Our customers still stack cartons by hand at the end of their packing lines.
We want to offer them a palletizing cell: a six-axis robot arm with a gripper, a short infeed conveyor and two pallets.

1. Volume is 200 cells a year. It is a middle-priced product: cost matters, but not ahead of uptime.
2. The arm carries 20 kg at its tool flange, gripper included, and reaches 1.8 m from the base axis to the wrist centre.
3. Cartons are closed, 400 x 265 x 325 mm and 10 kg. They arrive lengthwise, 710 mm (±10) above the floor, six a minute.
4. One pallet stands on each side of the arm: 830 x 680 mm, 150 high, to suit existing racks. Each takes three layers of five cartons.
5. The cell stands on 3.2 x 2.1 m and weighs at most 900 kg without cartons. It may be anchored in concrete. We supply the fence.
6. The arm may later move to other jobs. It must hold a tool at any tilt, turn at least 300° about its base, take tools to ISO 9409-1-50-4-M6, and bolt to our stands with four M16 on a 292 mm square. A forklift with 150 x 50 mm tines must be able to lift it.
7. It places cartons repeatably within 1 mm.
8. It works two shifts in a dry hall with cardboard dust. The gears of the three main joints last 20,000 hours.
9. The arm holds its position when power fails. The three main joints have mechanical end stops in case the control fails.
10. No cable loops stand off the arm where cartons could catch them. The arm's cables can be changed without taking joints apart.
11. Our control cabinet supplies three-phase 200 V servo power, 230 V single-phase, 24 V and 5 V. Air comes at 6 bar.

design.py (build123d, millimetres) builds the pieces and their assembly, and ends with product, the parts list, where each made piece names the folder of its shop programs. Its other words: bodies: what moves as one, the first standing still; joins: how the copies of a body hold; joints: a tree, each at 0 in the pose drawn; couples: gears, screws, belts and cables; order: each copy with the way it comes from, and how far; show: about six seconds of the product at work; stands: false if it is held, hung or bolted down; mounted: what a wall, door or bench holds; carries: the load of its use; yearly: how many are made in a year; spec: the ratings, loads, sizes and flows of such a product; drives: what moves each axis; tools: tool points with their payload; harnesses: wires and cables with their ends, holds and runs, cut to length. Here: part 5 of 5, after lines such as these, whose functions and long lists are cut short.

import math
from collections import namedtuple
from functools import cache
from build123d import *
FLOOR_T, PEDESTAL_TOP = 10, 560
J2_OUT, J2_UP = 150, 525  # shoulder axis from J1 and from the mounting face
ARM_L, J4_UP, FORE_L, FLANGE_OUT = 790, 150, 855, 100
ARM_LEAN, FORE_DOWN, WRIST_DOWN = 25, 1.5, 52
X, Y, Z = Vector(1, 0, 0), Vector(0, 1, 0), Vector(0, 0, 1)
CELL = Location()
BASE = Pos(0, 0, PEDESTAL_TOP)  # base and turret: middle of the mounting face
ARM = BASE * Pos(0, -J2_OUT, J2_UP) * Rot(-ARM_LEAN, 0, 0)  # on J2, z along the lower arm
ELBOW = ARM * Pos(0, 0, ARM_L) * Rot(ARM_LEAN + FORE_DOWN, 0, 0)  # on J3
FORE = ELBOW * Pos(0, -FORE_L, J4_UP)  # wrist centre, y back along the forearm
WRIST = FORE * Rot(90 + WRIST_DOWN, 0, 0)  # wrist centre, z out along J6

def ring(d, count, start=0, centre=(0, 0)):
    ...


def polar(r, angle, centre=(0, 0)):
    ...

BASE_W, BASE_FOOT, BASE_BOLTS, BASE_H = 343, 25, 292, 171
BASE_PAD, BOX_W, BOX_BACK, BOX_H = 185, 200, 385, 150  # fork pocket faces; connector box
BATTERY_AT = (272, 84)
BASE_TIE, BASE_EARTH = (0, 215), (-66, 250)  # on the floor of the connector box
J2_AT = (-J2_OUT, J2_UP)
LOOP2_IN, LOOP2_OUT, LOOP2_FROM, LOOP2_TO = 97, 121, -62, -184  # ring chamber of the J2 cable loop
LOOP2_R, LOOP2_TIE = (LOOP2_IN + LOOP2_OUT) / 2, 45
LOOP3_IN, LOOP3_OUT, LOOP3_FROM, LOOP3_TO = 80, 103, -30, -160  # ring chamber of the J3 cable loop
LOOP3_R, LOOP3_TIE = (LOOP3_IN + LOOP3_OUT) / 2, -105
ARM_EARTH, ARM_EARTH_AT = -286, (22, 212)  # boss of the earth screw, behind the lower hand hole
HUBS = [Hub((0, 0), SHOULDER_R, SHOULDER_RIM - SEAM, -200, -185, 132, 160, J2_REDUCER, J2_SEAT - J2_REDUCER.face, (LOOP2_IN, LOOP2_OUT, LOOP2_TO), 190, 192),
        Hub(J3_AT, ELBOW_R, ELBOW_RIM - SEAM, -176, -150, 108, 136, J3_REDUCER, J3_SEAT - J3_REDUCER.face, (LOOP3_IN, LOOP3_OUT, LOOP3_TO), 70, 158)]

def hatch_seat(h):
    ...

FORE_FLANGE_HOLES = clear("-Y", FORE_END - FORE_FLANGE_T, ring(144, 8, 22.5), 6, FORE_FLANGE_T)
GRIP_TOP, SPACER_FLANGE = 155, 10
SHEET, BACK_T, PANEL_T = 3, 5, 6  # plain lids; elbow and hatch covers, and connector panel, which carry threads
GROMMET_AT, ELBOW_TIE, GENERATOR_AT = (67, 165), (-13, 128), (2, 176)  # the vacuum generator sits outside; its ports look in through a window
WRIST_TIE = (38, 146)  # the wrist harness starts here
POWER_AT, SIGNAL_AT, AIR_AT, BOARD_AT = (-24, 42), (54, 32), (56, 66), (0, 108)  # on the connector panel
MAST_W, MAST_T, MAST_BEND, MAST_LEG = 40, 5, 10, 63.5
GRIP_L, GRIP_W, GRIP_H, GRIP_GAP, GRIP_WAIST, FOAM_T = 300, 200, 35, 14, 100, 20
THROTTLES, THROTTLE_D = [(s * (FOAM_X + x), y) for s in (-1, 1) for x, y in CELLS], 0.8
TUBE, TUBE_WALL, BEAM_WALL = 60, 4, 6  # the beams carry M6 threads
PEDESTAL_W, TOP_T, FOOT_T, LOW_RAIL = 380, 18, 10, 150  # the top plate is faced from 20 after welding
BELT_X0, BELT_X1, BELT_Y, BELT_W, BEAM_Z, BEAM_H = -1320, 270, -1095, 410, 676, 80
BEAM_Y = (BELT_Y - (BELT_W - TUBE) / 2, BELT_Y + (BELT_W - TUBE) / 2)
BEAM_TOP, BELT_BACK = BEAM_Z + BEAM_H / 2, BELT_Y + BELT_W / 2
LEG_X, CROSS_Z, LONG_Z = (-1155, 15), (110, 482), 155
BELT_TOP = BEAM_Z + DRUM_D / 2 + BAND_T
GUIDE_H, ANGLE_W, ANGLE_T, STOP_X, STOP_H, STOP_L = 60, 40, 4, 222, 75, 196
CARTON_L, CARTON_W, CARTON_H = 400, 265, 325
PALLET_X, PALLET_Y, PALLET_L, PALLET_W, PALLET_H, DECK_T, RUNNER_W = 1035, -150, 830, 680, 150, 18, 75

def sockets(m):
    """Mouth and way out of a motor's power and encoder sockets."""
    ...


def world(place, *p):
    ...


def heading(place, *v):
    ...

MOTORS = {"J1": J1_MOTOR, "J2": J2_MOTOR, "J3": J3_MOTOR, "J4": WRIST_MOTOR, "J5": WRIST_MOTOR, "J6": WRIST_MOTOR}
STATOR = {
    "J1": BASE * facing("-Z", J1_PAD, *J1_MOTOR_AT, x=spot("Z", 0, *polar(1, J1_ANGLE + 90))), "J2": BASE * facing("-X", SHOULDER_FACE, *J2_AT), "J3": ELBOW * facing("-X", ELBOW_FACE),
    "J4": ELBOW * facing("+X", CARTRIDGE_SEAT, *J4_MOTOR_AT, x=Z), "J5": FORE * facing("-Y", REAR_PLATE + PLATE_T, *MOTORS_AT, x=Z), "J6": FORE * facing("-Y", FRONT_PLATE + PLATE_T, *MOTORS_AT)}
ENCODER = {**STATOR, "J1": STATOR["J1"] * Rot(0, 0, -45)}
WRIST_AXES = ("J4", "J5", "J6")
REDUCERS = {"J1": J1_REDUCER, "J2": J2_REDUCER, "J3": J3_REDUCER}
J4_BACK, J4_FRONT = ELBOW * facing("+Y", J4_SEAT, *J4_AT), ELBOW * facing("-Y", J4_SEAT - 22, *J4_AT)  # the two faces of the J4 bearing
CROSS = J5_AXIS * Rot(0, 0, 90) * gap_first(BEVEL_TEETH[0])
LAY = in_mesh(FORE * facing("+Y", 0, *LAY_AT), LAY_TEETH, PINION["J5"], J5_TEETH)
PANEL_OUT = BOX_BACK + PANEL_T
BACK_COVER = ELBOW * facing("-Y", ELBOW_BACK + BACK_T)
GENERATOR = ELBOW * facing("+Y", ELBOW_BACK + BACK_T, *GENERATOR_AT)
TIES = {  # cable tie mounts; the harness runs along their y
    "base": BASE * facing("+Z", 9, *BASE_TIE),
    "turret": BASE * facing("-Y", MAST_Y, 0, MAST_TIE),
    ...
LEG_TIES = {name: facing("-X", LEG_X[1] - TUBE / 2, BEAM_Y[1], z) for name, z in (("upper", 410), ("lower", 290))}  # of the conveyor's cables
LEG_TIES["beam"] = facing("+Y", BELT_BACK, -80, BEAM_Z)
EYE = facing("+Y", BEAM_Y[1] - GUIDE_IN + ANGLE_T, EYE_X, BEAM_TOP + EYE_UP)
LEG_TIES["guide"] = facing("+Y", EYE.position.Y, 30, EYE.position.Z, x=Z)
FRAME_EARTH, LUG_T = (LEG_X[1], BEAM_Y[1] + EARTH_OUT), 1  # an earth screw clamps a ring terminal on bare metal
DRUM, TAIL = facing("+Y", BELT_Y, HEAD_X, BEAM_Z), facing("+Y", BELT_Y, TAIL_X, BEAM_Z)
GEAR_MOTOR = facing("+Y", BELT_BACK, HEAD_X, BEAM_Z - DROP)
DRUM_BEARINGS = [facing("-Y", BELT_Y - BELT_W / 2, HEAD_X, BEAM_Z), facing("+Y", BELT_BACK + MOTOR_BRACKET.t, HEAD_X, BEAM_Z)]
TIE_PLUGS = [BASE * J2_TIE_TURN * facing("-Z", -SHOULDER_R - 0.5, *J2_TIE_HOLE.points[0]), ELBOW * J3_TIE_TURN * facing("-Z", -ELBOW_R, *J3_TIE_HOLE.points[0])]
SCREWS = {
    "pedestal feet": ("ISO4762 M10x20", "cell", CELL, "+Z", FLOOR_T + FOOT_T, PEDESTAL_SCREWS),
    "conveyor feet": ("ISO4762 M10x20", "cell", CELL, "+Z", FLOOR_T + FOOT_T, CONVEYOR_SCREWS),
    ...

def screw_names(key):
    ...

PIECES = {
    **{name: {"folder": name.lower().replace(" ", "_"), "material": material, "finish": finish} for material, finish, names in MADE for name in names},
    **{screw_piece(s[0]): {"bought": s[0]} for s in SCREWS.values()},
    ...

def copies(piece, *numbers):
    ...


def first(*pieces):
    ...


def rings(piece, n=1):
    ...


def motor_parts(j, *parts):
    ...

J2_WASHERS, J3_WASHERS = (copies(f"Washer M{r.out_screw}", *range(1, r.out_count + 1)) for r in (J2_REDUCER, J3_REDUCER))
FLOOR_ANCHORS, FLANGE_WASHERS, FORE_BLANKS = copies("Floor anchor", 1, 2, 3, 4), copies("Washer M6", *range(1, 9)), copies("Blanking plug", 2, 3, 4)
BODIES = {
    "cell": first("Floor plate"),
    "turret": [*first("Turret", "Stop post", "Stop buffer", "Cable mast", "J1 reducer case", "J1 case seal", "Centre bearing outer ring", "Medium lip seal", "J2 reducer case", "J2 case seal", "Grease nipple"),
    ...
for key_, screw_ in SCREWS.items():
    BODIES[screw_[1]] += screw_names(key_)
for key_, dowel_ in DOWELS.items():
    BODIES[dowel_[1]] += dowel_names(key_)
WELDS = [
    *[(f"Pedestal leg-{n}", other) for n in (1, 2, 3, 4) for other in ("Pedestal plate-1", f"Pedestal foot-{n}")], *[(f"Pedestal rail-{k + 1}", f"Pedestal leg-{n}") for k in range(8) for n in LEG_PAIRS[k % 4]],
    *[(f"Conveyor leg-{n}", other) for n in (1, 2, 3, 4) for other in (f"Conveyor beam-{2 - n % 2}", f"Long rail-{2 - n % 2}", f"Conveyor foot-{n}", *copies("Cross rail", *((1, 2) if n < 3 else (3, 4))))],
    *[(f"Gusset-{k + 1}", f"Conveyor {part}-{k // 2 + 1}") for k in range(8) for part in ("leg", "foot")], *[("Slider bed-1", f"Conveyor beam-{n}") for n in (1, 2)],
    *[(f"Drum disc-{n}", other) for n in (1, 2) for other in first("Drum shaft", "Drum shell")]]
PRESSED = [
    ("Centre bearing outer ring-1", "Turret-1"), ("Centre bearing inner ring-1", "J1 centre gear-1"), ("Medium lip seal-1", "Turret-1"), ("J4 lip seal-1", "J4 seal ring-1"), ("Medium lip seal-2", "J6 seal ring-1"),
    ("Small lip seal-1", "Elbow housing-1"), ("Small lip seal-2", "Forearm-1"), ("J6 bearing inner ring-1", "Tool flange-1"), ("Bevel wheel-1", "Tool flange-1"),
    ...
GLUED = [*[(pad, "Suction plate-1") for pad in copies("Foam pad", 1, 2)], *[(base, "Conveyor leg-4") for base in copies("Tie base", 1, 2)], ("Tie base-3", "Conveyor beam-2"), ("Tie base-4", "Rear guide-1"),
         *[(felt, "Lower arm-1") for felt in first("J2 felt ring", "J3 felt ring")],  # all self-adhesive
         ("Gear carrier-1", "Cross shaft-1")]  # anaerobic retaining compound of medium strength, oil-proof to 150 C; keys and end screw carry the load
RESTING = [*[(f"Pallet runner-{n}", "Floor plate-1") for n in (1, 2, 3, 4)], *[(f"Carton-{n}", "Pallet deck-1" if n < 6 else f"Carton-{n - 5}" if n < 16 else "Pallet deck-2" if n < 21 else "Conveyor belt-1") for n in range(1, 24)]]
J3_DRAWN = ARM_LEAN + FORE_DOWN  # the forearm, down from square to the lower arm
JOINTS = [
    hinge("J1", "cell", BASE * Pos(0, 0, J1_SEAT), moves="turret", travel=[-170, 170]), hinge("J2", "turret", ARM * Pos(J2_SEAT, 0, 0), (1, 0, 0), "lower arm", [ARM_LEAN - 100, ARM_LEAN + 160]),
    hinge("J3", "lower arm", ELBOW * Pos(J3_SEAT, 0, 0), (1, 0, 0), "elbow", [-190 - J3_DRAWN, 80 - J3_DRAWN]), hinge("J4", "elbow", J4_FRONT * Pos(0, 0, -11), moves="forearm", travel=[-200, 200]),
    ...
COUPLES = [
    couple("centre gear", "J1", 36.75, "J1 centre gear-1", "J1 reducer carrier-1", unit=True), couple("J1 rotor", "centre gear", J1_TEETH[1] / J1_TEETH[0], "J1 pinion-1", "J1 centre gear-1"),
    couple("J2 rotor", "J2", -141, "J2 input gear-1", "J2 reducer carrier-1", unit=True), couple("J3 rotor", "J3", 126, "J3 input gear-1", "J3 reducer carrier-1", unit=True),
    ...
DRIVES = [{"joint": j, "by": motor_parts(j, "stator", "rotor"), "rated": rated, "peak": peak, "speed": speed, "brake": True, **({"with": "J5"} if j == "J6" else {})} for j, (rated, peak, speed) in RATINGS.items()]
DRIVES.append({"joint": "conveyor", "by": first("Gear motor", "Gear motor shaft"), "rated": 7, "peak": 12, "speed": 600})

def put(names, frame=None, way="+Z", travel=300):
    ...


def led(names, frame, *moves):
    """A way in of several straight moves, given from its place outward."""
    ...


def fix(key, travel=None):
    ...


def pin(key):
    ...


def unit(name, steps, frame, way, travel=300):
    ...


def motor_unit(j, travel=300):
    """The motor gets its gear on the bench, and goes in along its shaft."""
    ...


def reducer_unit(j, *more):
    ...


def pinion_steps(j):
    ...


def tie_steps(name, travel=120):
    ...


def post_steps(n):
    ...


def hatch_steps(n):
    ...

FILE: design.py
PEDESTAL_STEPS = [put("Pedestal plate-1"), put(copies("Pedestal leg", 1, 2, 3, 4), CELL, "-Z"), *[put(copies("Pedestal rail", k + 1, k + 5), Rot(0, 0, 90 * k), "-Y", 100) for k in range(4)], put(copies("Pedestal foot", 1, 2, 3, 4), CELL, "-Z")]
FRAME_STEPS = [
    put("Slider bed-1"), put("Conveyor beam-1", CELL, "-Y"), put("Conveyor beam-2", CELL, "+Y"), put(copies("Conveyor leg", 1, 2, 3, 4), CELL, "-Z"), put(copies("Cross rail", 1, 2), CELL, "-X"), put(copies("Cross rail", 3, 4), CELL, "+X", 400),
    put(copies("Long rail", 1, 2), CELL, "-Z"), put(copies("Conveyor foot", 1, 2, 3, 4), CELL, "-Z"), put(copies("Gusset", 1, 2, 5, 6), CELL, "-Y"), put(copies("Gusset", 3, 4, 7, 8), CELL, "+Y")]
TURRET_STEPS = [
    put("Turret-1"), *post_steps(1), put("Medium lip seal-1", BASE, "-Z"), put(rings("Centre bearing"), BASE, "-Z"), *reducer_unit("J1", "J1 centre gear"), put("Grease nipple-1", BASE),
    *unit("mast", [put("Cable mast-1"), *tie_steps("turret")], BASE, "+Z", 500), fix("mast"), *tie_steps("loop2a"), put("Grease plug-1", BASE), put("Grease plug-2", BASE, "+X")]
J4_STEPS = [put(rings("J4 bearing")), put("J4 tube-1", J4_BACK), fix("J4 tube", 150), put("J4 ring shim-1", J4_BACK), put("J4 ring gear-1", J4_BACK), fix("J4 ring gear"), pin("J4 ring gear")]
ELBOW_STEPS = [  # the ring gear goes in after its pinion, straight into mesh
    put("Elbow housing-1"), *post_steps(2), put("Grease plug-3", ELBOW, "+X"), put("Grease plug-4", ELBOW, "-X"), *tie_steps("loop3a"), *reducer_unit("J3"), put(first("Small lip seal", "Blanking plug"), ELBOW, "-Y"),
    *unit("J4 drive", [put("J4 cartridge-1"), *pinion_steps("J4"), *motor_unit("J4")], ELBOW, "+X"), put("Cartridge lid-1", ELBOW, "+X"), fix("cartridge"), *unit("J4 spindle", J4_STEPS, ELBOW, "-Y"),
    *unit("J4 seal", [put("J4 seal ring-1"), put("J4 lip seal-1", J4_FRONT)], ELBOW, "-Y"), fix("J4 bearing"), put("J4 hub-1", J4_FRONT), fix("J4 hub"), pin("forearm"), *motor_unit("J3"), put("Grease nipple-4", ELBOW, "-X"),
    put("Grease nipple-5", ELBOW, "-Z")]
FLANGE_STEPS = [
    put("Tool flange-1"), pin("tool spacer"), *unit("J6 seal", [put("J6 seal ring-1"), put("Medium lip seal-2", WRIST)], WRIST, "-Z"), put(rings("J6 bearing"), WRIST, "-Z"), put("Key-1", WRIST, "+X"),
    put("J6 bearing cup-1", WRIST, "-Z"), put("Bevel wheel-1", WRIST, "-Z"), put("Snap ring-1", WRIST, "-Z")]
CROSS_STEPS = [put("Cross shaft-1"), put("Cross shaft key-1", CROSS, "+X"), put("Cross shaft key-2", CROSS, "-X"), put("Bevel pinion-1", CROSS), put("Bevel shim-1", CROSS)]
HUB_STEPS = [put("Wrist hub-1"), put(rings("Combined bearing"), CROSS, "-Z"), *unit("cross shaft", CROSS_STEPS, CROSS, "-Z"), put("Cross shaft shim-1", CROSS), put(rings("Needle bearing"), CROSS)]
WRIST_STEPS = [put("Wrist housing-1"), put("Flange seal-1", WRIST), pin("wrist hub"), *unit("wrist hub", HUB_STEPS, WRIST, "+X"), fix("wrist hub"), *unit("flange", FLANGE_STEPS, WRIST, "+Z"), fix("J6 bearing"),
               put("Grease plug-7", WRIST, "+Y"), put("Grease plug-8", WRIST, "-Y")]
DRIVE_STEPS = [
    put("Pinion block-1"), pin("front plate"), *pinion_steps("J5"), *pinion_steps("J6"),
    *unit("lay shaft", [put("Front motor plate-1"), put(rings("Front lay bearing"), FORE, "-Y"), put("Lay shaft-1", FORE, "-Y")], FORE, "+Y"), fix("front plate"), *motor_unit("J6"),
    *unit("gear case", [put("Gear case-1"), pin("rear plate"), *tie_steps("case")], FORE, "+Y"), fix("gear case", 200), fix("case foot", 200),
    led(["Small key-1"], LAY, (5, 0, 0), (0, 0, 60)), put("Lay wheel-1", LAY), put("Shim ring-1", LAY), put("Rear motor plate-1", LAY), fix("rear plate"),
    put(rings("Rear lay bearing"), LAY), put(copies("End washer M4", 1, 2, 3), LAY), fix("lay shaft"), fix("lay bearing"), *motor_unit("J5"), put("Block seal-1", FORE, "-Y"), put(copies("Grease plug", 9, 10, 11), FORE, "-Z")]
FOREARM_STEPS = [
    put("Forearm-1"), put("Nose grommet-1", FORE, "-Y"), put("Small lip seal-2", FORE, "+X"), put(rings("J5 bearing"), FORE, "+X"), put("J5 clamp ring-1", FORE, "+X"), fix("J5 bearing"), *unit("wrist", WRIST_STEPS, FORE, "-X"),
    put("Wrist ring shim-1", FORE, "+X"), put("Wrist ring gear-1", FORE, "+X"), fix("J5 ring gear"), pin("J5 ring gear"), *tie_steps("forearm", 200), *tie_steps("return", 200), pin("block"), *unit("wrist drive", DRIVE_STEPS, FORE, "+X"), fix("block"),
    put("Cross shaft key-3", CROSS, "+X", 8), put("Cross shaft key-4", CROSS, "-X", 8),
    *unit("J6 ring gear", [put("Gear carrier-1"), put("Wrist ring shim-2", CROSS), put("Wrist ring gear-2", CROSS), fix("J6 ring gear"), pin("J6 ring gear")], FORE, "+X"), put("End washer M5-4", CROSS), fix("cross shaft"),
    put("Grease plug-5", FORE), put(["Grease plug-6", *FORE_BLANKS], FORE, "-Z")]
BASE_STEPS = [  # on the bench, where a straight driver reaches the J1 carrier's screws through the open underside
    put("Base-1"), put("Cable tube-1", BASE), fix("cable tube"), put("J1 stop-1", BASE, "-Y"), fix("stop"), put("Tie mount-1", BASE, "+Z", 60), fix("tie base"), fix("base earth"), *unit("turret", TURRET_STEPS, BASE, "+Z"), fix("J1 carrier", 200)]
GRIPPER_STEPS = [put("Gripper body-1"), pin("gripper"), put(first("Rotary fitting", "Rotary fitting head"), WRIST, "-Z"), put("Centring ring-1", WRIST, "-Z")]
PANEL_STEPS = [
    put("Connector panel-1"), put(first("Power socket", "Signal socket", "Air inlet"), BASE, "+Y"), fix("power socket"), fix("signal socket"), put(copies("Standoff", 1, 2, 3, 4), BASE, "-Y"), put("Encoder board-1", BASE, "-Y"), fix("board")]

CONVEYOR_STEPS = [
    *unit("drum", [put("Drum shaft-1"), put("Drum disc-1", DRUM, "-Z"), put("Drum disc-2", DRUM), put("Drum shell-1", DRUM, "+Z", 500)], CELL, "+X"), put(first("Tail axle", "Tail roller"), CELL, "-X"),
    put(copies("Take up plate", 1, 2), CELL, "-X"), fix("take-up"), put("End washer M8-2", TAIL), put("End washer M8-3", TAIL, "-Z"), fix("axle +Z"), fix("axle -Z"), put("Motor bracket-1", DRUM), fix("bracket"),
    *[put(names, DRUM_BEARINGS[k]) for k, housing in enumerate(first("Floating housing", "Bearing housing")) for names in (rings("Drum bearing", k + 1), housing)], fix("front bearing"), fix("rear bearing"),
    {"put": ["Conveyor belt-1"], "in_place": "wound"},  # it is led round open, closed with the pin of its lace, and tightened by the take-up screws
    put(first("Gear motor", "Gear motor shaft"), DRUM, "-Z", 500), fix("gear motor"), put("Key-2", DRUM, "+X"), put(copies("Pulley", 1, 2), DRUM), *[fix(key, 30) for key in SCREWS if key.startswith("pulley")], put("Timing belt-1", DRUM),
    put("Belt guard-1", DRUM), fix("guard"), put(first("Front guide", "Rear guide"), CELL), fix("guides"), put(first("Front end stop", "Rear end stop"), CELL), fix("end stops"),
    put("Carton sensor-1", EYE, "+Z", 100), fix("sensor"), put(copies("Tie base", 1, 2), CELL, "-X", 60), put(copies("Tie base", 3, 4), CELL, "+Y", 60), fix("frame earth")]
ORDER = [
    put("Floor plate-1"), *unit("pedestal", PEDESTAL_STEPS, CELL, "+Z"), fix("pedestal feet"), put(FLOOR_ANCHORS, CELL), *unit("conveyor frame", FRAME_STEPS, CELL, "+Z", 700), fix("conveyor feet"), *CONVEYOR_STEPS,
    pin("base"), *unit("base", BASE_STEPS, BASE, "+Z"), *[led(screw_names("base")[k::2], BASE, (0, 0, 60), (0, s * 300, 0)) for k, s in enumerate((-1, 1))],  # a socket wrench fits under the skirt
    put("Battery case-1", BASE, "+X"), fix("battery"), put("Fork pocket-1", BASE, "+X"), fix("fork pocket 1", 260), put("Fork pocket-2", BASE, "-X"), fix("fork pocket 2", 260),
    *motor_unit("J1", 500), *reducer_unit("J2"), *motor_unit("J2"),
    *unit("lower arm", [put("Lower arm-1"), put(first("J2 felt ring", "J3 felt ring"), ARM, "+X"), fix("arm earth", 200), put(copies("Grease nipple", 2, 3), ARM, "-X")], ARM, "-X"), put(J2_WASHERS, ARM, "-X"), fix("J2 carrier"),
    *unit("elbow", ELBOW_STEPS, ELBOW, "+X"), put(J3_WASHERS, ARM, "-X"), fix("J3 carrier"), put(first("Shoulder cap", "Elbow cap"), ARM, "-X"), fix("cap 2"), fix("cap 3"),
    *unit("forearm", FOREARM_STEPS, FORE, "-Y"), *[led([washer], FORE, (0, -5, 0), (x, 0, z)) for washer, (x, z) in zip(FLANGE_WASHERS, FORE_FLANGE_HOLES.points)],
    put(screw_names("forearm")[1:7], FORE, "-Y", 500), led(screw_names("forearm")[::7], FORE, (0, -30, 0), (150, 0, 0)),  # the two behind the motor bay take an angle driver
    put("Tool spacer-1", WRIST), fix("tool spacer"), *unit("gripper", GRIPPER_STEPS, WRIST, "+Z"), fix("gripper"), put("Suction plate-1", WRIST), fix("suction plate"), put(copies("Foam pad", 1, 2), WRIST),
    *unit("panel", PANEL_STEPS, BASE, "+Y"), fix("panel"), *unit("elbow cover", [put("Elbow cover-1"), put(first("Grommet", "Vacuum generator"), ELBOW, "+Y"), fix("generator"), *tie_steps("elbow"), *tie_steps("wrist")], ELBOW, "+Y"), fix("elbow cover"),
    put("Forearm cover-1", FORE, "+X"), fix("forearm cover"), put("Hand hole cover-1", FORE, "-X"), fix("hand hole"), *hatch_steps(2), *hatch_steps(3), *[put(f"Tie hole plug-{k + 1}", at, "+Z", 60) for k, at in enumerate(TIE_PLUGS)],
    *[step for k in (1, 2) for step in unit(f"pallet {k}", [put(f"Pallet deck-{k}"), put(copies("Pallet runner", 2 * k - 1, 2 * k), CELL, "-Z"), fix(f"pallet {k}")], CELL, "+Z")],
    *[put(copies("Carton", *range(n, min(n + 5, 24))), CELL) for n in range(1, 24, 5)]]

# ---------------------------------------------------------------- wiring
# The controller has a cabinet of its own, with the main switch, the fuses, the six servo amplifiers, the brake outputs, the stop circuit and the conveyor's contactor.
# Power socket: 200 V three-phase from the amplifiers to J1 (9 A), J2 (14 A), J3 (7 A) and J4 to J6 (2.5 A each), each with its earth; J1 and J2 take the 16 A contacts.
#   24 V to the six brakes (0.8 A each, 0.3 A at the wrist) and to the vacuum generator's valves and switch (0.2 A). The base is earthed from the leading contact, the lower arm by a wire of its own, the other links through their motors.
# Signal socket: 5 V, 0.6 A and six data pairs to the encoder board, and from there one screened cable to each encoder; its screen is crimped in with GND at the board and at the plug pair, and isn't listed as a core
# Battery case: 6 V, under 1 mA, fused on the encoder board; it keeps the encoders' turn counts.
# Air inlet: 6 bar to the vacuum generator behind the elbow, which blows into the open; its vacuum hose runs through J4 and the wrist to the gripper.
# Conveyor: 230 V, 0.8 A (2 A fuse in the cabinet) to the gear motor's socket, an earth wire to the frame, and 24 V to the carton sensor, which stops the belt at the end stops and calls the robot.
# Wires and cables lie loose and greased in their cover, so each bends and twists by itself: over 400 mm at J1 and 540 at J4, or 425 and 370 degrees a metre, which 4.2 robot cable bears.
# Wherever a hand can reach the motor wires they run in a closed, wide insulating sleeve, which the plugs' glands grip. Braid is left only behind screwed covers.
# The wrist harness goes into the forearm on the bench, and meets the arm harness in two plug pairs behind the elbow cover.
# It is changed with the wrist drive in place, through the elbow's back, the forearm's open side and its hand hole.
# The arm harness is drawn in from the base with the joints closed, and is changed the same way: through the turret's side, the hatches, the tie holes, the hand holes and the elbow's back.
def encoder_pins(j):
    return ["+5V", "GND", "VBAT", f"{j}_DP", f"{j}_DN"]


CONTROLLER_PINS = ["+5V", "GND", *[name for j in MOTORS for name in encoder_pins(j)[:2:-1]], "BATMON", "GND"]
PHASES = {"J1": (16, 9), "J2": (12, 14), "J3": (18, 7), **dict.fromkeys(WRIST_AXES, (22, 2.5))}  # AWG, amps
TOOL_WIRES = {"+24V": "brown", "0V": "blue", "SUCK": "white", "BLOW": "grey", "HELD": "black"}
TIE_LIFT = {**dict.fromkeys(TIES, 14.5), "base": 16.5, "turret": 16.5, "forearm": 12, "return": 12, "case": 11, "wrist": 12}  # the bundle's middle over the foot of each mount


def lead_end(copy, by, frame, at, out, **more):
    return {"on": copy, "by": by, "at": world(frame, *at), "out": heading(frame, *out), **more}


def way(frame, *points):
    return [world(frame, *p) for p in points]


def motor_ends(j):
    (power, encoder), big = sockets(MOTORS[j]), j in REDUCERS
    return {f"{j} power": lead_end(motor_parts(j, "brake" if big else "stator")[0], "M23 6" if big else "Micro-Fit 2x3", STATOR[j], *power, row=heading(STATOR[j], 0, 1, 0), fitted_in_place=big, keyed="coding and label"),
            f"{j} encoder": lead_end(motor_parts(j, "encoder" if big else "stator")[0], "M12 5" if big else "JST PA 5", ENCODER[j], *encoder, row=heading(ENCODER[j], 0, 1, 0), fitted_in_place=big, keyed="label and length")}


def motor_wires(j, start, end):
    (awg, amps), k = PHASES[j], list(MOTORS).index(j)
    pins = {"power": [*range(4 * k + 1, 4 * k + 5), 2 * k + 25, 2 * k + 26], "wrist power": range(7, 13) if j == "J6" else range(1, 7), f"{j} power": range(1, 7)}
    brake = (22, 0.8) if j in REDUCERS else (24, 0.3)
    cores = [("U", "red", awg, amps), ("V", "white", awg, amps), ("W", "black", awg, amps), ("PE", "green-yellow", awg, 0), ("BK+", "orange", *brake), ("BK-", "violet", *brake)]
    return [[name if name == "PE" else f"{j}_{name}", f"{start}.{pins[start][n]}", f"{end}.{pins[end][n]}", f"AWG{gauge} {colour} PTFE flex", load] for n, (name, colour, gauge, load) in enumerate(cores)]


def rolling_loop(frame, centre, r, start, turn, end):
    """A harness that runs round a ring chamber from (x, angle), turns over at an angle, and runs back; it rolls as the joint turns."""
    (x0, a0), (x1, a1), sense = start, end, math.copysign(1, turn - start[1])
    legs = [[(x, a + (turn - a) * k / 6) for k in range(1, 7)] for x, a in (start, end)]
    bend = [((x0 + x1) / 2 + (x0 - x1) / 2 * c, turn + sense * math.degrees(abs(x0 - x1) / 2 * s / r)) for c, s in ring(2, 12)[1:6]]
    return way(frame, *[(x, *polar(r, a, centre)) for x, a in legs[0] + bend + legs[1][::-1]])


def braided(*via):
    return {"via": list(via), "cover": "braid"}


def sleeved(*via):
    return {"via": list(via), "cover": "sleeve"}


def generator_port(by, x):
    return lead_end("Vacuum generator-1", by, GENERATOR, (x, 0, 0), -Z)


def tied(*names):
    """Ties on mounts; those on a cover are closed before it is screwed on, and those in the forearm before the wrist drive goes in."""
    return {name: {"tie": f"Tie mount-{list(TIES).index(name) + 1}", "at": world(TIES[name], 0, 0, TIE_LIFT[name]), "along": heading(TIES[name], 0, 1, 0),
                   **({"after": screw_names(f"tie {name}")[0]} if name in ("loop2b", "loop3b", "elbow", "wrist", "forearm", "return") else {})} for name in names}


def plug_pairs(other, out):
    return {name: lead_end("Elbow housing-1", by, ELBOW, at, out, row=heading(ELBOW, *Y), mates=f"{other}.{name}") for name, (by, at) in PLUG_PAIRS.items()}


def encoder_cable(j, start, end):
    pin = lambda at, n: str(n + 1 + 5 * (at == "wrist signals" and j == "J6"))
    return {"kind": "5x0.14 screened robot cable", "d": 4.2, "from": start, "to": end,
            "cores": [[name, pin(start, n), pin(end, n), colour, 0.1] for n, (name, colour) in enumerate(zip(encoder_pins(j), TOOL_WIRES.values()))]}


ARM_AXES, FORE_AXES = ("J1", "J2", "J3", "J4"), ("J5", "J6")
PLUG_PAIRS = {"wrist power": ("Micro-Fit 2x6", (38, 19, 115)), "wrist signals": ("Micro-Fit 2x5", (38, 19, 101))}
ARM_HARNESS = {
    "name": "Arm harness", "after": "@forearm",
    "ends": {"power": lead_end("Connector panel-1", "heavy-duty 43", BASE, (POWER_AT[0], PANEL_OUT - 14, POWER_AT[1]), -Y, drawn="Power socket-1", amps=16),
             "earth": lead_end("Base-1", "ring M5", BASE, (*BASE_EARTH, 9), Y, row=[0, 0, 1]), "air": lead_end("Air inlet-1", "fitting", BASE, (AIR_AT[0], PANEL_OUT - 12, AIR_AT[1]), -Y),
             **{f"{j} board": {"board": "Encoder board-1", "ref": j, "keyed": "label and length"} for j in MOTORS}, **{name: end for j in ARM_AXES for name, end in motor_ends(j).items()}, **plug_pairs("Wrist harness", -X),
             "arm earth": lead_end("Lower arm-1", "ring M5", ARM, (ARM_EARTH, *ARM_EARTH_AT), Z, row=[1, 0, 0]), "valves": generator_port("M8 5", -19), "ejector": generator_port("fitting", 19)},
    "holds": {**tied("base", "turret", "loop2a", "loop2b", "loop3b", "loop3a", "elbow"),
              "low bar": {"tie": "Lower arm-1", "at": world(ARM, -225, 0, 210), "along": heading(ARM, -0.35, 0, 1)},
              "high bar": {"tie": "Lower arm-1", "at": world(ARM, -207, -12, 605), "along": heading(ARM, 0.45, 0, 1)},
              "grommet": {"by": "Grommet-1", "at": world(BACK_COVER, *GROMMET_AT, BACK_T / 2), "along": heading(ELBOW, *Y)},
              "J3 fork": {"at": world(ELBOW, 66, 116, 95), "along": heading(ELBOW, -0.3, 0, 1)}, "elbow fork": {"at": world(ELBOW, -12, 48, 80), "along": heading(ELBOW, 0, -1, 1)},
              "mast": {"tie": "Cable mast-1", "at": world(BASE, MAST_W / 2 + 5, MAST_LEG, 345), "along": [0, 0, 1]}},
    "runs": [
        braided("power", 210, *way(BASE, (-55, 305, 42)), "base"), ["air", 220, *way(BASE, (60, 320, 34), (30, 275, 20)), "base"],  # long enough to plug in with the panel off
        ["power", 190, *way(BASE, (-50, 340, 75), (-72, 305, 50)), "earth"],
        *[[f"{j} board", 220, *way(BASE, (14 * k - 45, 315, 104), (9 * k - 28, 268, 70)), "base"] for k, j in enumerate(MOTORS)],
        sleeved("base", 655, *way(BASE, (0, 130, 22), (0, 55, 28), (0, 5, 80), (0, -3, 170), (0, -8, 255), (0, -20, 380)), "turret"),
        sleeved("turret", 300, *way(BASE, (4, -14, 520), (14, 22, 530), (24, 55, 480)), "mast", 235, *way(BASE, (45, 58, 285), (92, 25, 258), (120, -20, 258)), "J1 power"),
        ["turret", 265, *way(BASE, (10, -15, 520), (42, 22, 520), (72, 56, 470), (82, 50, 430)), "J1 encoder"],
        sleeved("turret", 120, *way(BASE, (-4, -36, 515), (8, -62, 526)), "J2 power"),
        ["turret", 270, *way(BASE, (15, -18, 530), (80, 2, 545), (155, -5, 530)), "J2 encoder"],
        sleeved("turret", 170, *way(BASE, (-14, -32, 515), (-45, -42, 545), (-72, -54, 577)), "loop2a"),
        sleeved("loop2a", 755, *rolling_loop(BASE, J2_AT, LOOP2_R, (LOOP2_FROM - 14.5, LOOP2_TIE), 264, (hatch_seat(HUBS[0]) + 14.5, HUBS[0].tie - ARM_LEAN)), "loop2b"),
        sleeved("loop2b", 289, *way(ARM, (-173, -104, 32), (-173, -77, 77), (-176, -40, 108), (-200, -10, 155)), "low bar", 415, *way(ARM, (-245, 0, 300), (-238, 0, 500)), "high bar", 273,
                *way(ARM, (-178, -5, 660), (-152, -32, 703), (-149, -65, 725), (-149, -90, 773)), "loop3b"),
        ["low bar", 145, *way(ARM, (-245, 10, 265), (-275, 22, 265)), "arm earth"],
        sleeved("loop3b", 523, *rolling_loop(ELBOW, (0, 0), LOOP3_R, (hatch_seat(HUBS[1]) + 14.5, HUBS[1].tie - 360 - J3_DRAWN), -279, (LOOP3_FROM - 14.5, LOOP3_TIE)), "loop3a"),
        sleeved("loop3a", 268, *way(ELBOW, *[(x, *polar(LOOP3_R, a)) for x, a in ((-40, -85), (-27, -63), (-14, -40), (-12, -10), (-12, 20), (-12, 48))]), "elbow fork", 52, "elbow"),
        *[["elbow fork", length, *way(ELBOW, (-6, 26, at[2] - 2)), name] for length, (name, (_, at)) in zip((85, 62), PLUG_PAIRS.items())],
        ["elbow", 165, *way(ELBOW, (-8, 24, 158), (20, 0, 166), (58, 10, 166)), "grommet"], sleeved("grommet", 115, *way(ELBOW, (67, 90, 157)), "J3 fork"),
        sleeved("J3 fork", 125, *way(ELBOW, (62, 112, 50), (46, 96, 15)), "J3 power"), ["J3 fork", 210, *way(ELBOW, (100, 130, 35), (165, 145, 4)), "J3 encoder"],
        *[["elbow", length, *way(ELBOW, (-8, 25, 170), (20, y + 15, 180), (50, y, 158)), f"J4 {end}"] for end, y, length in (("power", -16, 148), ("encoder", -34, 172))],
        ["elbow", 130, *way(ELBOW, (-25, 20, 162), (-36, -10, 172), (-20, -8, 176)), "valves"], ["elbow", 210, *way(ELBOW, (-10, 18, 160), (-10, -18, 180), (8, -30, 196), (21, -2, 184)), "ejector"]],
    "wires": [*[wire for j in MOTORS for wire in motor_wires(j, "power", "wrist power" if j in FORE_AXES else f"{j} power")],
              ["PE", "power.43", "earth.1", "AWG12 green-yellow PTFE flex"], ["PE", "power.42", "arm earth.1", "AWG18 green-yellow PTFE flex"],
              *[[name, f"power.{37 + n}", f"valves.{n + 1}", f"AWG24 {colour} PTFE flex", 0.2] for n, (name, colour) in enumerate(TOOL_WIRES.items())]],
    "cables": [{"kind": "PU hose 6x4 black", "d": 6, "from": "air", "to": "ejector"}, *[encoder_cable(j, f"{j} board", "wrist signals" if j in FORE_AXES else f"{j} encoder") for j in MOTORS]]}
WRIST_HARNESS = {
    "name": "Wrist harness", "after": "@forearm",
    "ends": {**plug_pairs("Arm harness", X), **{name: end for j in FORE_AXES for name, end in motor_ends(j).items()}},
    "holds": {**tied("wrist", "forearm", "return", "case"), "wrist fork": {"at": world(FORE, 74, 425, 28), "along": heading(FORE, *Y)}},
    "runs": [
        *[[name, length, *way(ELBOW, (72, 26, (at[2] + WRIST_TIE[1]) / 2)), "wrist"] for length, (name, (_, at)) in zip((80, 90), PLUG_PAIRS.items())],
        braided("wrist", 700, *way(ELBOW, (10, 24, 151), (0, -10, 158), (-9, -65, 156), (-8, -150, J4_UP), (-8, -260, J4_UP - 4)), "forearm"),
        braided("forearm", 275, *way(FORE, (-14, 208, -20), (-14, 198, 0), (-14, 208, 20), (-14, 260, 28)), "return", 185, *way(FORE, (-5, 440, 28), (30, 470, 28), (62, 460, 28)), "wrist fork"),
        ["wrist fork", 75, "J5 power"], ["wrist fork", 85, "J5 encoder"], braided("wrist fork", 175, *way(FORE, (98, 360, 26), (110, 312, 29)), "case"), ["case", 100, "J6 power"], ["case", 90, "J6 encoder"]],
    "wires": [wire for j in FORE_AXES for wire in motor_wires(j, "wrist power", f"{j} power")], "cables": [encoder_cable(j, "wrist signals", f"{j} encoder") for j in FORE_AXES]}
CABLE_X = LEG_X[1] - TUBE / 2 - 11
HARNESSES = [
    ARM_HARNESS, WRIST_HARNESS,
    {"name": "Signal lead", "after": "Encoder board-1",
     "ends": {"socket": lead_end("Connector panel-1", "M23 17", BASE, (SIGNAL_AT[0], PANEL_OUT - 12, SIGNAL_AT[1]), -Y, drawn="Signal socket-1"), "board": {"board": "Encoder board-1", "ref": "J7"}},
     "runs": [{"via": ["socket", 205, *way(BASE, (68, 345, 42), (72, 332, 85), (50, 332, 122), (12, 340, 122)), "board"], "cover": "twisted"}],
     "wires": [[name, f"socket.{n + 1}", f"board.{n + 1}", f"AWG24 {'red' if n == 0 else 'black' if name == 'GND' else ('white', 'blue')[n % 2]} PTFE", 0.6 if n < 2 else 0.05] for n, name in enumerate(CONTROLLER_PINS)]},
    {"name": "Battery lead", "after": "Battery case-1",
     "ends": {"case": lead_end("Battery case-1", "lead", BASE, (BOX_W / 2 - 48, BATTERY_AT[0], BATTERY_AT[1] + 18), -X), "board": {"board": "Encoder board-1", "ref": "J8"}},
     "runs": [{"via": ["case", 150, *way(BASE, (22, 268, 112), (20, 310, 128)), "board"], "cover": "twisted"}],
     "wires": [["CELL", "case.1", "board.1", "AWG24 red", 0.01], ["GND", "case.2", "board.2", "AWG24 black", 0.01]]},
    {"name": "Vacuum hose", "after": "Tool spacer-1",
     "ends": {"ejector": generator_port("fitting", 0), "gripper": lead_end("Rotary fitting head-1", "fitting", WRIST, (0, 0, GRIP_TOP - 35), -Z)},
     "runs": [["ejector", 1080, *way(ELBOW, (4, 0, 174), (8, -65, 158), (8, -200, J4_UP)), *way(FORE, (5, 300, 0), (0, 110, 0), (0, 45, 0)), *way(WRIST, (0, 0, 35)), "gripper"]], "cables": [{"kind": "PU hose 8x5", "d": 8, "from": "ejector", "to": "gripper"}]},
    {"name": "Conveyor cable",
     "ends": {"motor": lead_end("Gear motor-1", "M12 power 3", GEAR_MOTOR, (-56, 0, -170), -X), "cabinet": {"by": "open", "at": [CABLE_X, BELT_BACK + 110, FLOOR_T + 4], "out": [0, -1, 0]},
              "sensor": lead_end("Carton sensor-1", "lead", EYE, (-27, 0, 4), -X)},
     "holds": {name: {"tie": f"Tie base-{k + 1}", "at": world(at, 0, 0, 9.5), "along": heading(at, 0, 1, 0)} for k, (name, at) in enumerate(LEG_TIES.items())},
     "runs": [["motor", 325, [20, BELT_BACK - 165, 555], [CABLE_X, BELT_BACK - 90, 510], "upper", 122, "lower", 435, [CABLE_X, BEAM_Y[1] - 36, 190], [CABLE_X, BEAM_Y[1] - 36, 100], [CABLE_X, BEAM_Y[1] + 20, 22], "cabinet"],
              ["sensor", 160, "guide", 205, [-45, BEAM_Y[1] - 14, 752], [-78, BELT_BACK, 735], "beam", 285, [-65, BELT_BACK, 570], "upper"]],
     "cables": [{"kind": "3x0.75 cable 600 V", "d": 6.4, "from": "cabinet", "to": "motor", "cores": [[name, str(n + 1), str(n + 1), colour, 0.8] for n, (name, colour) in enumerate((("L", "brown"), ("N", "blue"), ("PE", "green-yellow")))]},
                {"kind": "3x0.14 screened cable", "d": 4, "from": "cabinet", "to": "sensor", "cores": [[name, str(n + 4), str(n + 1), colour, 0.05] for n, (name, colour) in enumerate((("+24V", "brown"), ("0V", "blue"), ("CARTON", "black")))]}]},
    {"name": "Frame earth",
     "ends": {"frame": lead_end("Conveyor foot-4", "ring M5", CELL, (*FRAME_EARTH, FLOOR_T + FOOT_T), Y, row=[0, 0, 1]), "cabinet": {"by": "open", "at": [FRAME_EARTH[0], BELT_BACK + 150, FLOOR_T + 2], "out": [0, -1, 0]}},
     "runs": [["frame", 90, "cabinet"]], "wires": [["PE", "cabinet.1", "frame.1", "2.5 mm2 green-yellow"]]}]


def over(x, y, z, turn=0):
    """Joint values that hold the foam level at (x, y, z), with the gripper's length turned from x by turn."""
    swing = math.degrees(math.atan2(x, -y))
    out, up, fore = math.hypot(x, y) - J2_OUT, z + GRIP_FACE - PEDESTAL_TOP - J2_UP, math.hypot(FORE_L, J4_UP)
    span = math.hypot(out, up)
    lean = math.atan2(out, up) - math.acos((ARM_L ** 2 + span ** 2 - fore ** 2) / (2 * ARM_L * span))
    dip = math.degrees(math.atan2(ARM_L * math.cos(lean) - up, out - ARM_L * math.sin(lean)) + math.atan2(J4_UP, FORE_L))
    j2 = math.degrees(lean) + ARM_LEAN
    return {j: round(v, 1) for j, v in zip(MOTORS, (swing, j2, dip - FORE_DOWN - j2, 0, 90 - dip - WRIST_DOWN, swing - turn))}


GRIP_FACE = GRIP_TOP + GRIP_H + SHEET + FOAM_T
PICK = (STOP_X - 1 - CARTON_L / 2, BELT_Y, BELT_TOP + CARTON_H + 3)
PLACE = (PALLET_X, PALLET_Y + (CARTON_L - PALLET_W) / 2, FLOOR_T + PALLET_H + 2 * CARTON_H)

product = {
    "name": "Six-axis palletizing robot cell, 20 kg, 1.8 m", "yearly": 200, "pieces": PIECES, "bodies": BODIES,
    "joins": [*[[*pair, "weld"] for pair in WELDS], *[[*pair, "press"] for pair in PRESSED], *[[*pair, "rests"] for pair in RESTING], *[[*pair, "glue"] for pair in GLUED]],  # welds: MAG fillets
    "joints": JOINTS, "couples": COUPLES, "drives": DRIVES, "order": ORDER, "harnesses": HARNESSES,
    "tools": [{"on": "Suction plate-1", "at": world(WRIST, 0, 0, GRIP_FACE), "payload_kg": 16}],  # 20 kg at the flange, less the gripper's 4
    "stands": False, "mounted": ["Floor plate-1", *FLOOR_ANCHORS],  # the hall's floor takes the arm's overturning moment; the user fences the cell in
    "show": [{"move": {**over(PICK[0], PICK[1], PICK[2] + 200), "conveyor": 720}, "seconds": 1.2}, {"move": over(*PICK), "seconds": 0.6}, {"move": over(PICK[0], PICK[1], PICK[2] + 300), "seconds": 0.6},
             {"move": over(PLACE[0], PLACE[1], PLACE[2] + 400, -90), "seconds": 1.3}, {"move": over(*PLACE, -90), "seconds": 0.7}, {"move": over(PLACE[0], PLACE[1], PLACE[2] + 700, -90), "seconds": 0.7},
             {"move": {"J1": -90, "J2": 20, "J3": -20, "J4": 60, "J5": 0, "J6": -60}, "seconds": 1.5}, {"move": dict.fromkeys(MOTORS, 0), "seconds": 1.2}],
    "carries": [{"on": ["Slider bed-1"], "newtons": 300}],
    "spec": {"grams": 806000, "mates": [["Tool spacer-1", "PCD 50"], ["Base-1", f"holes {BASE_BOLTS}"]],
             "flows": [{"of": "air", "bar": 0.4, "in": world(WRIST, *THROTTLES[0], GRIP_TOP + GRIP_H - 1), "out": world(WRIST, 0, 0, GRIP_TOP - 30), "bore": THROTTLE_D}]}}
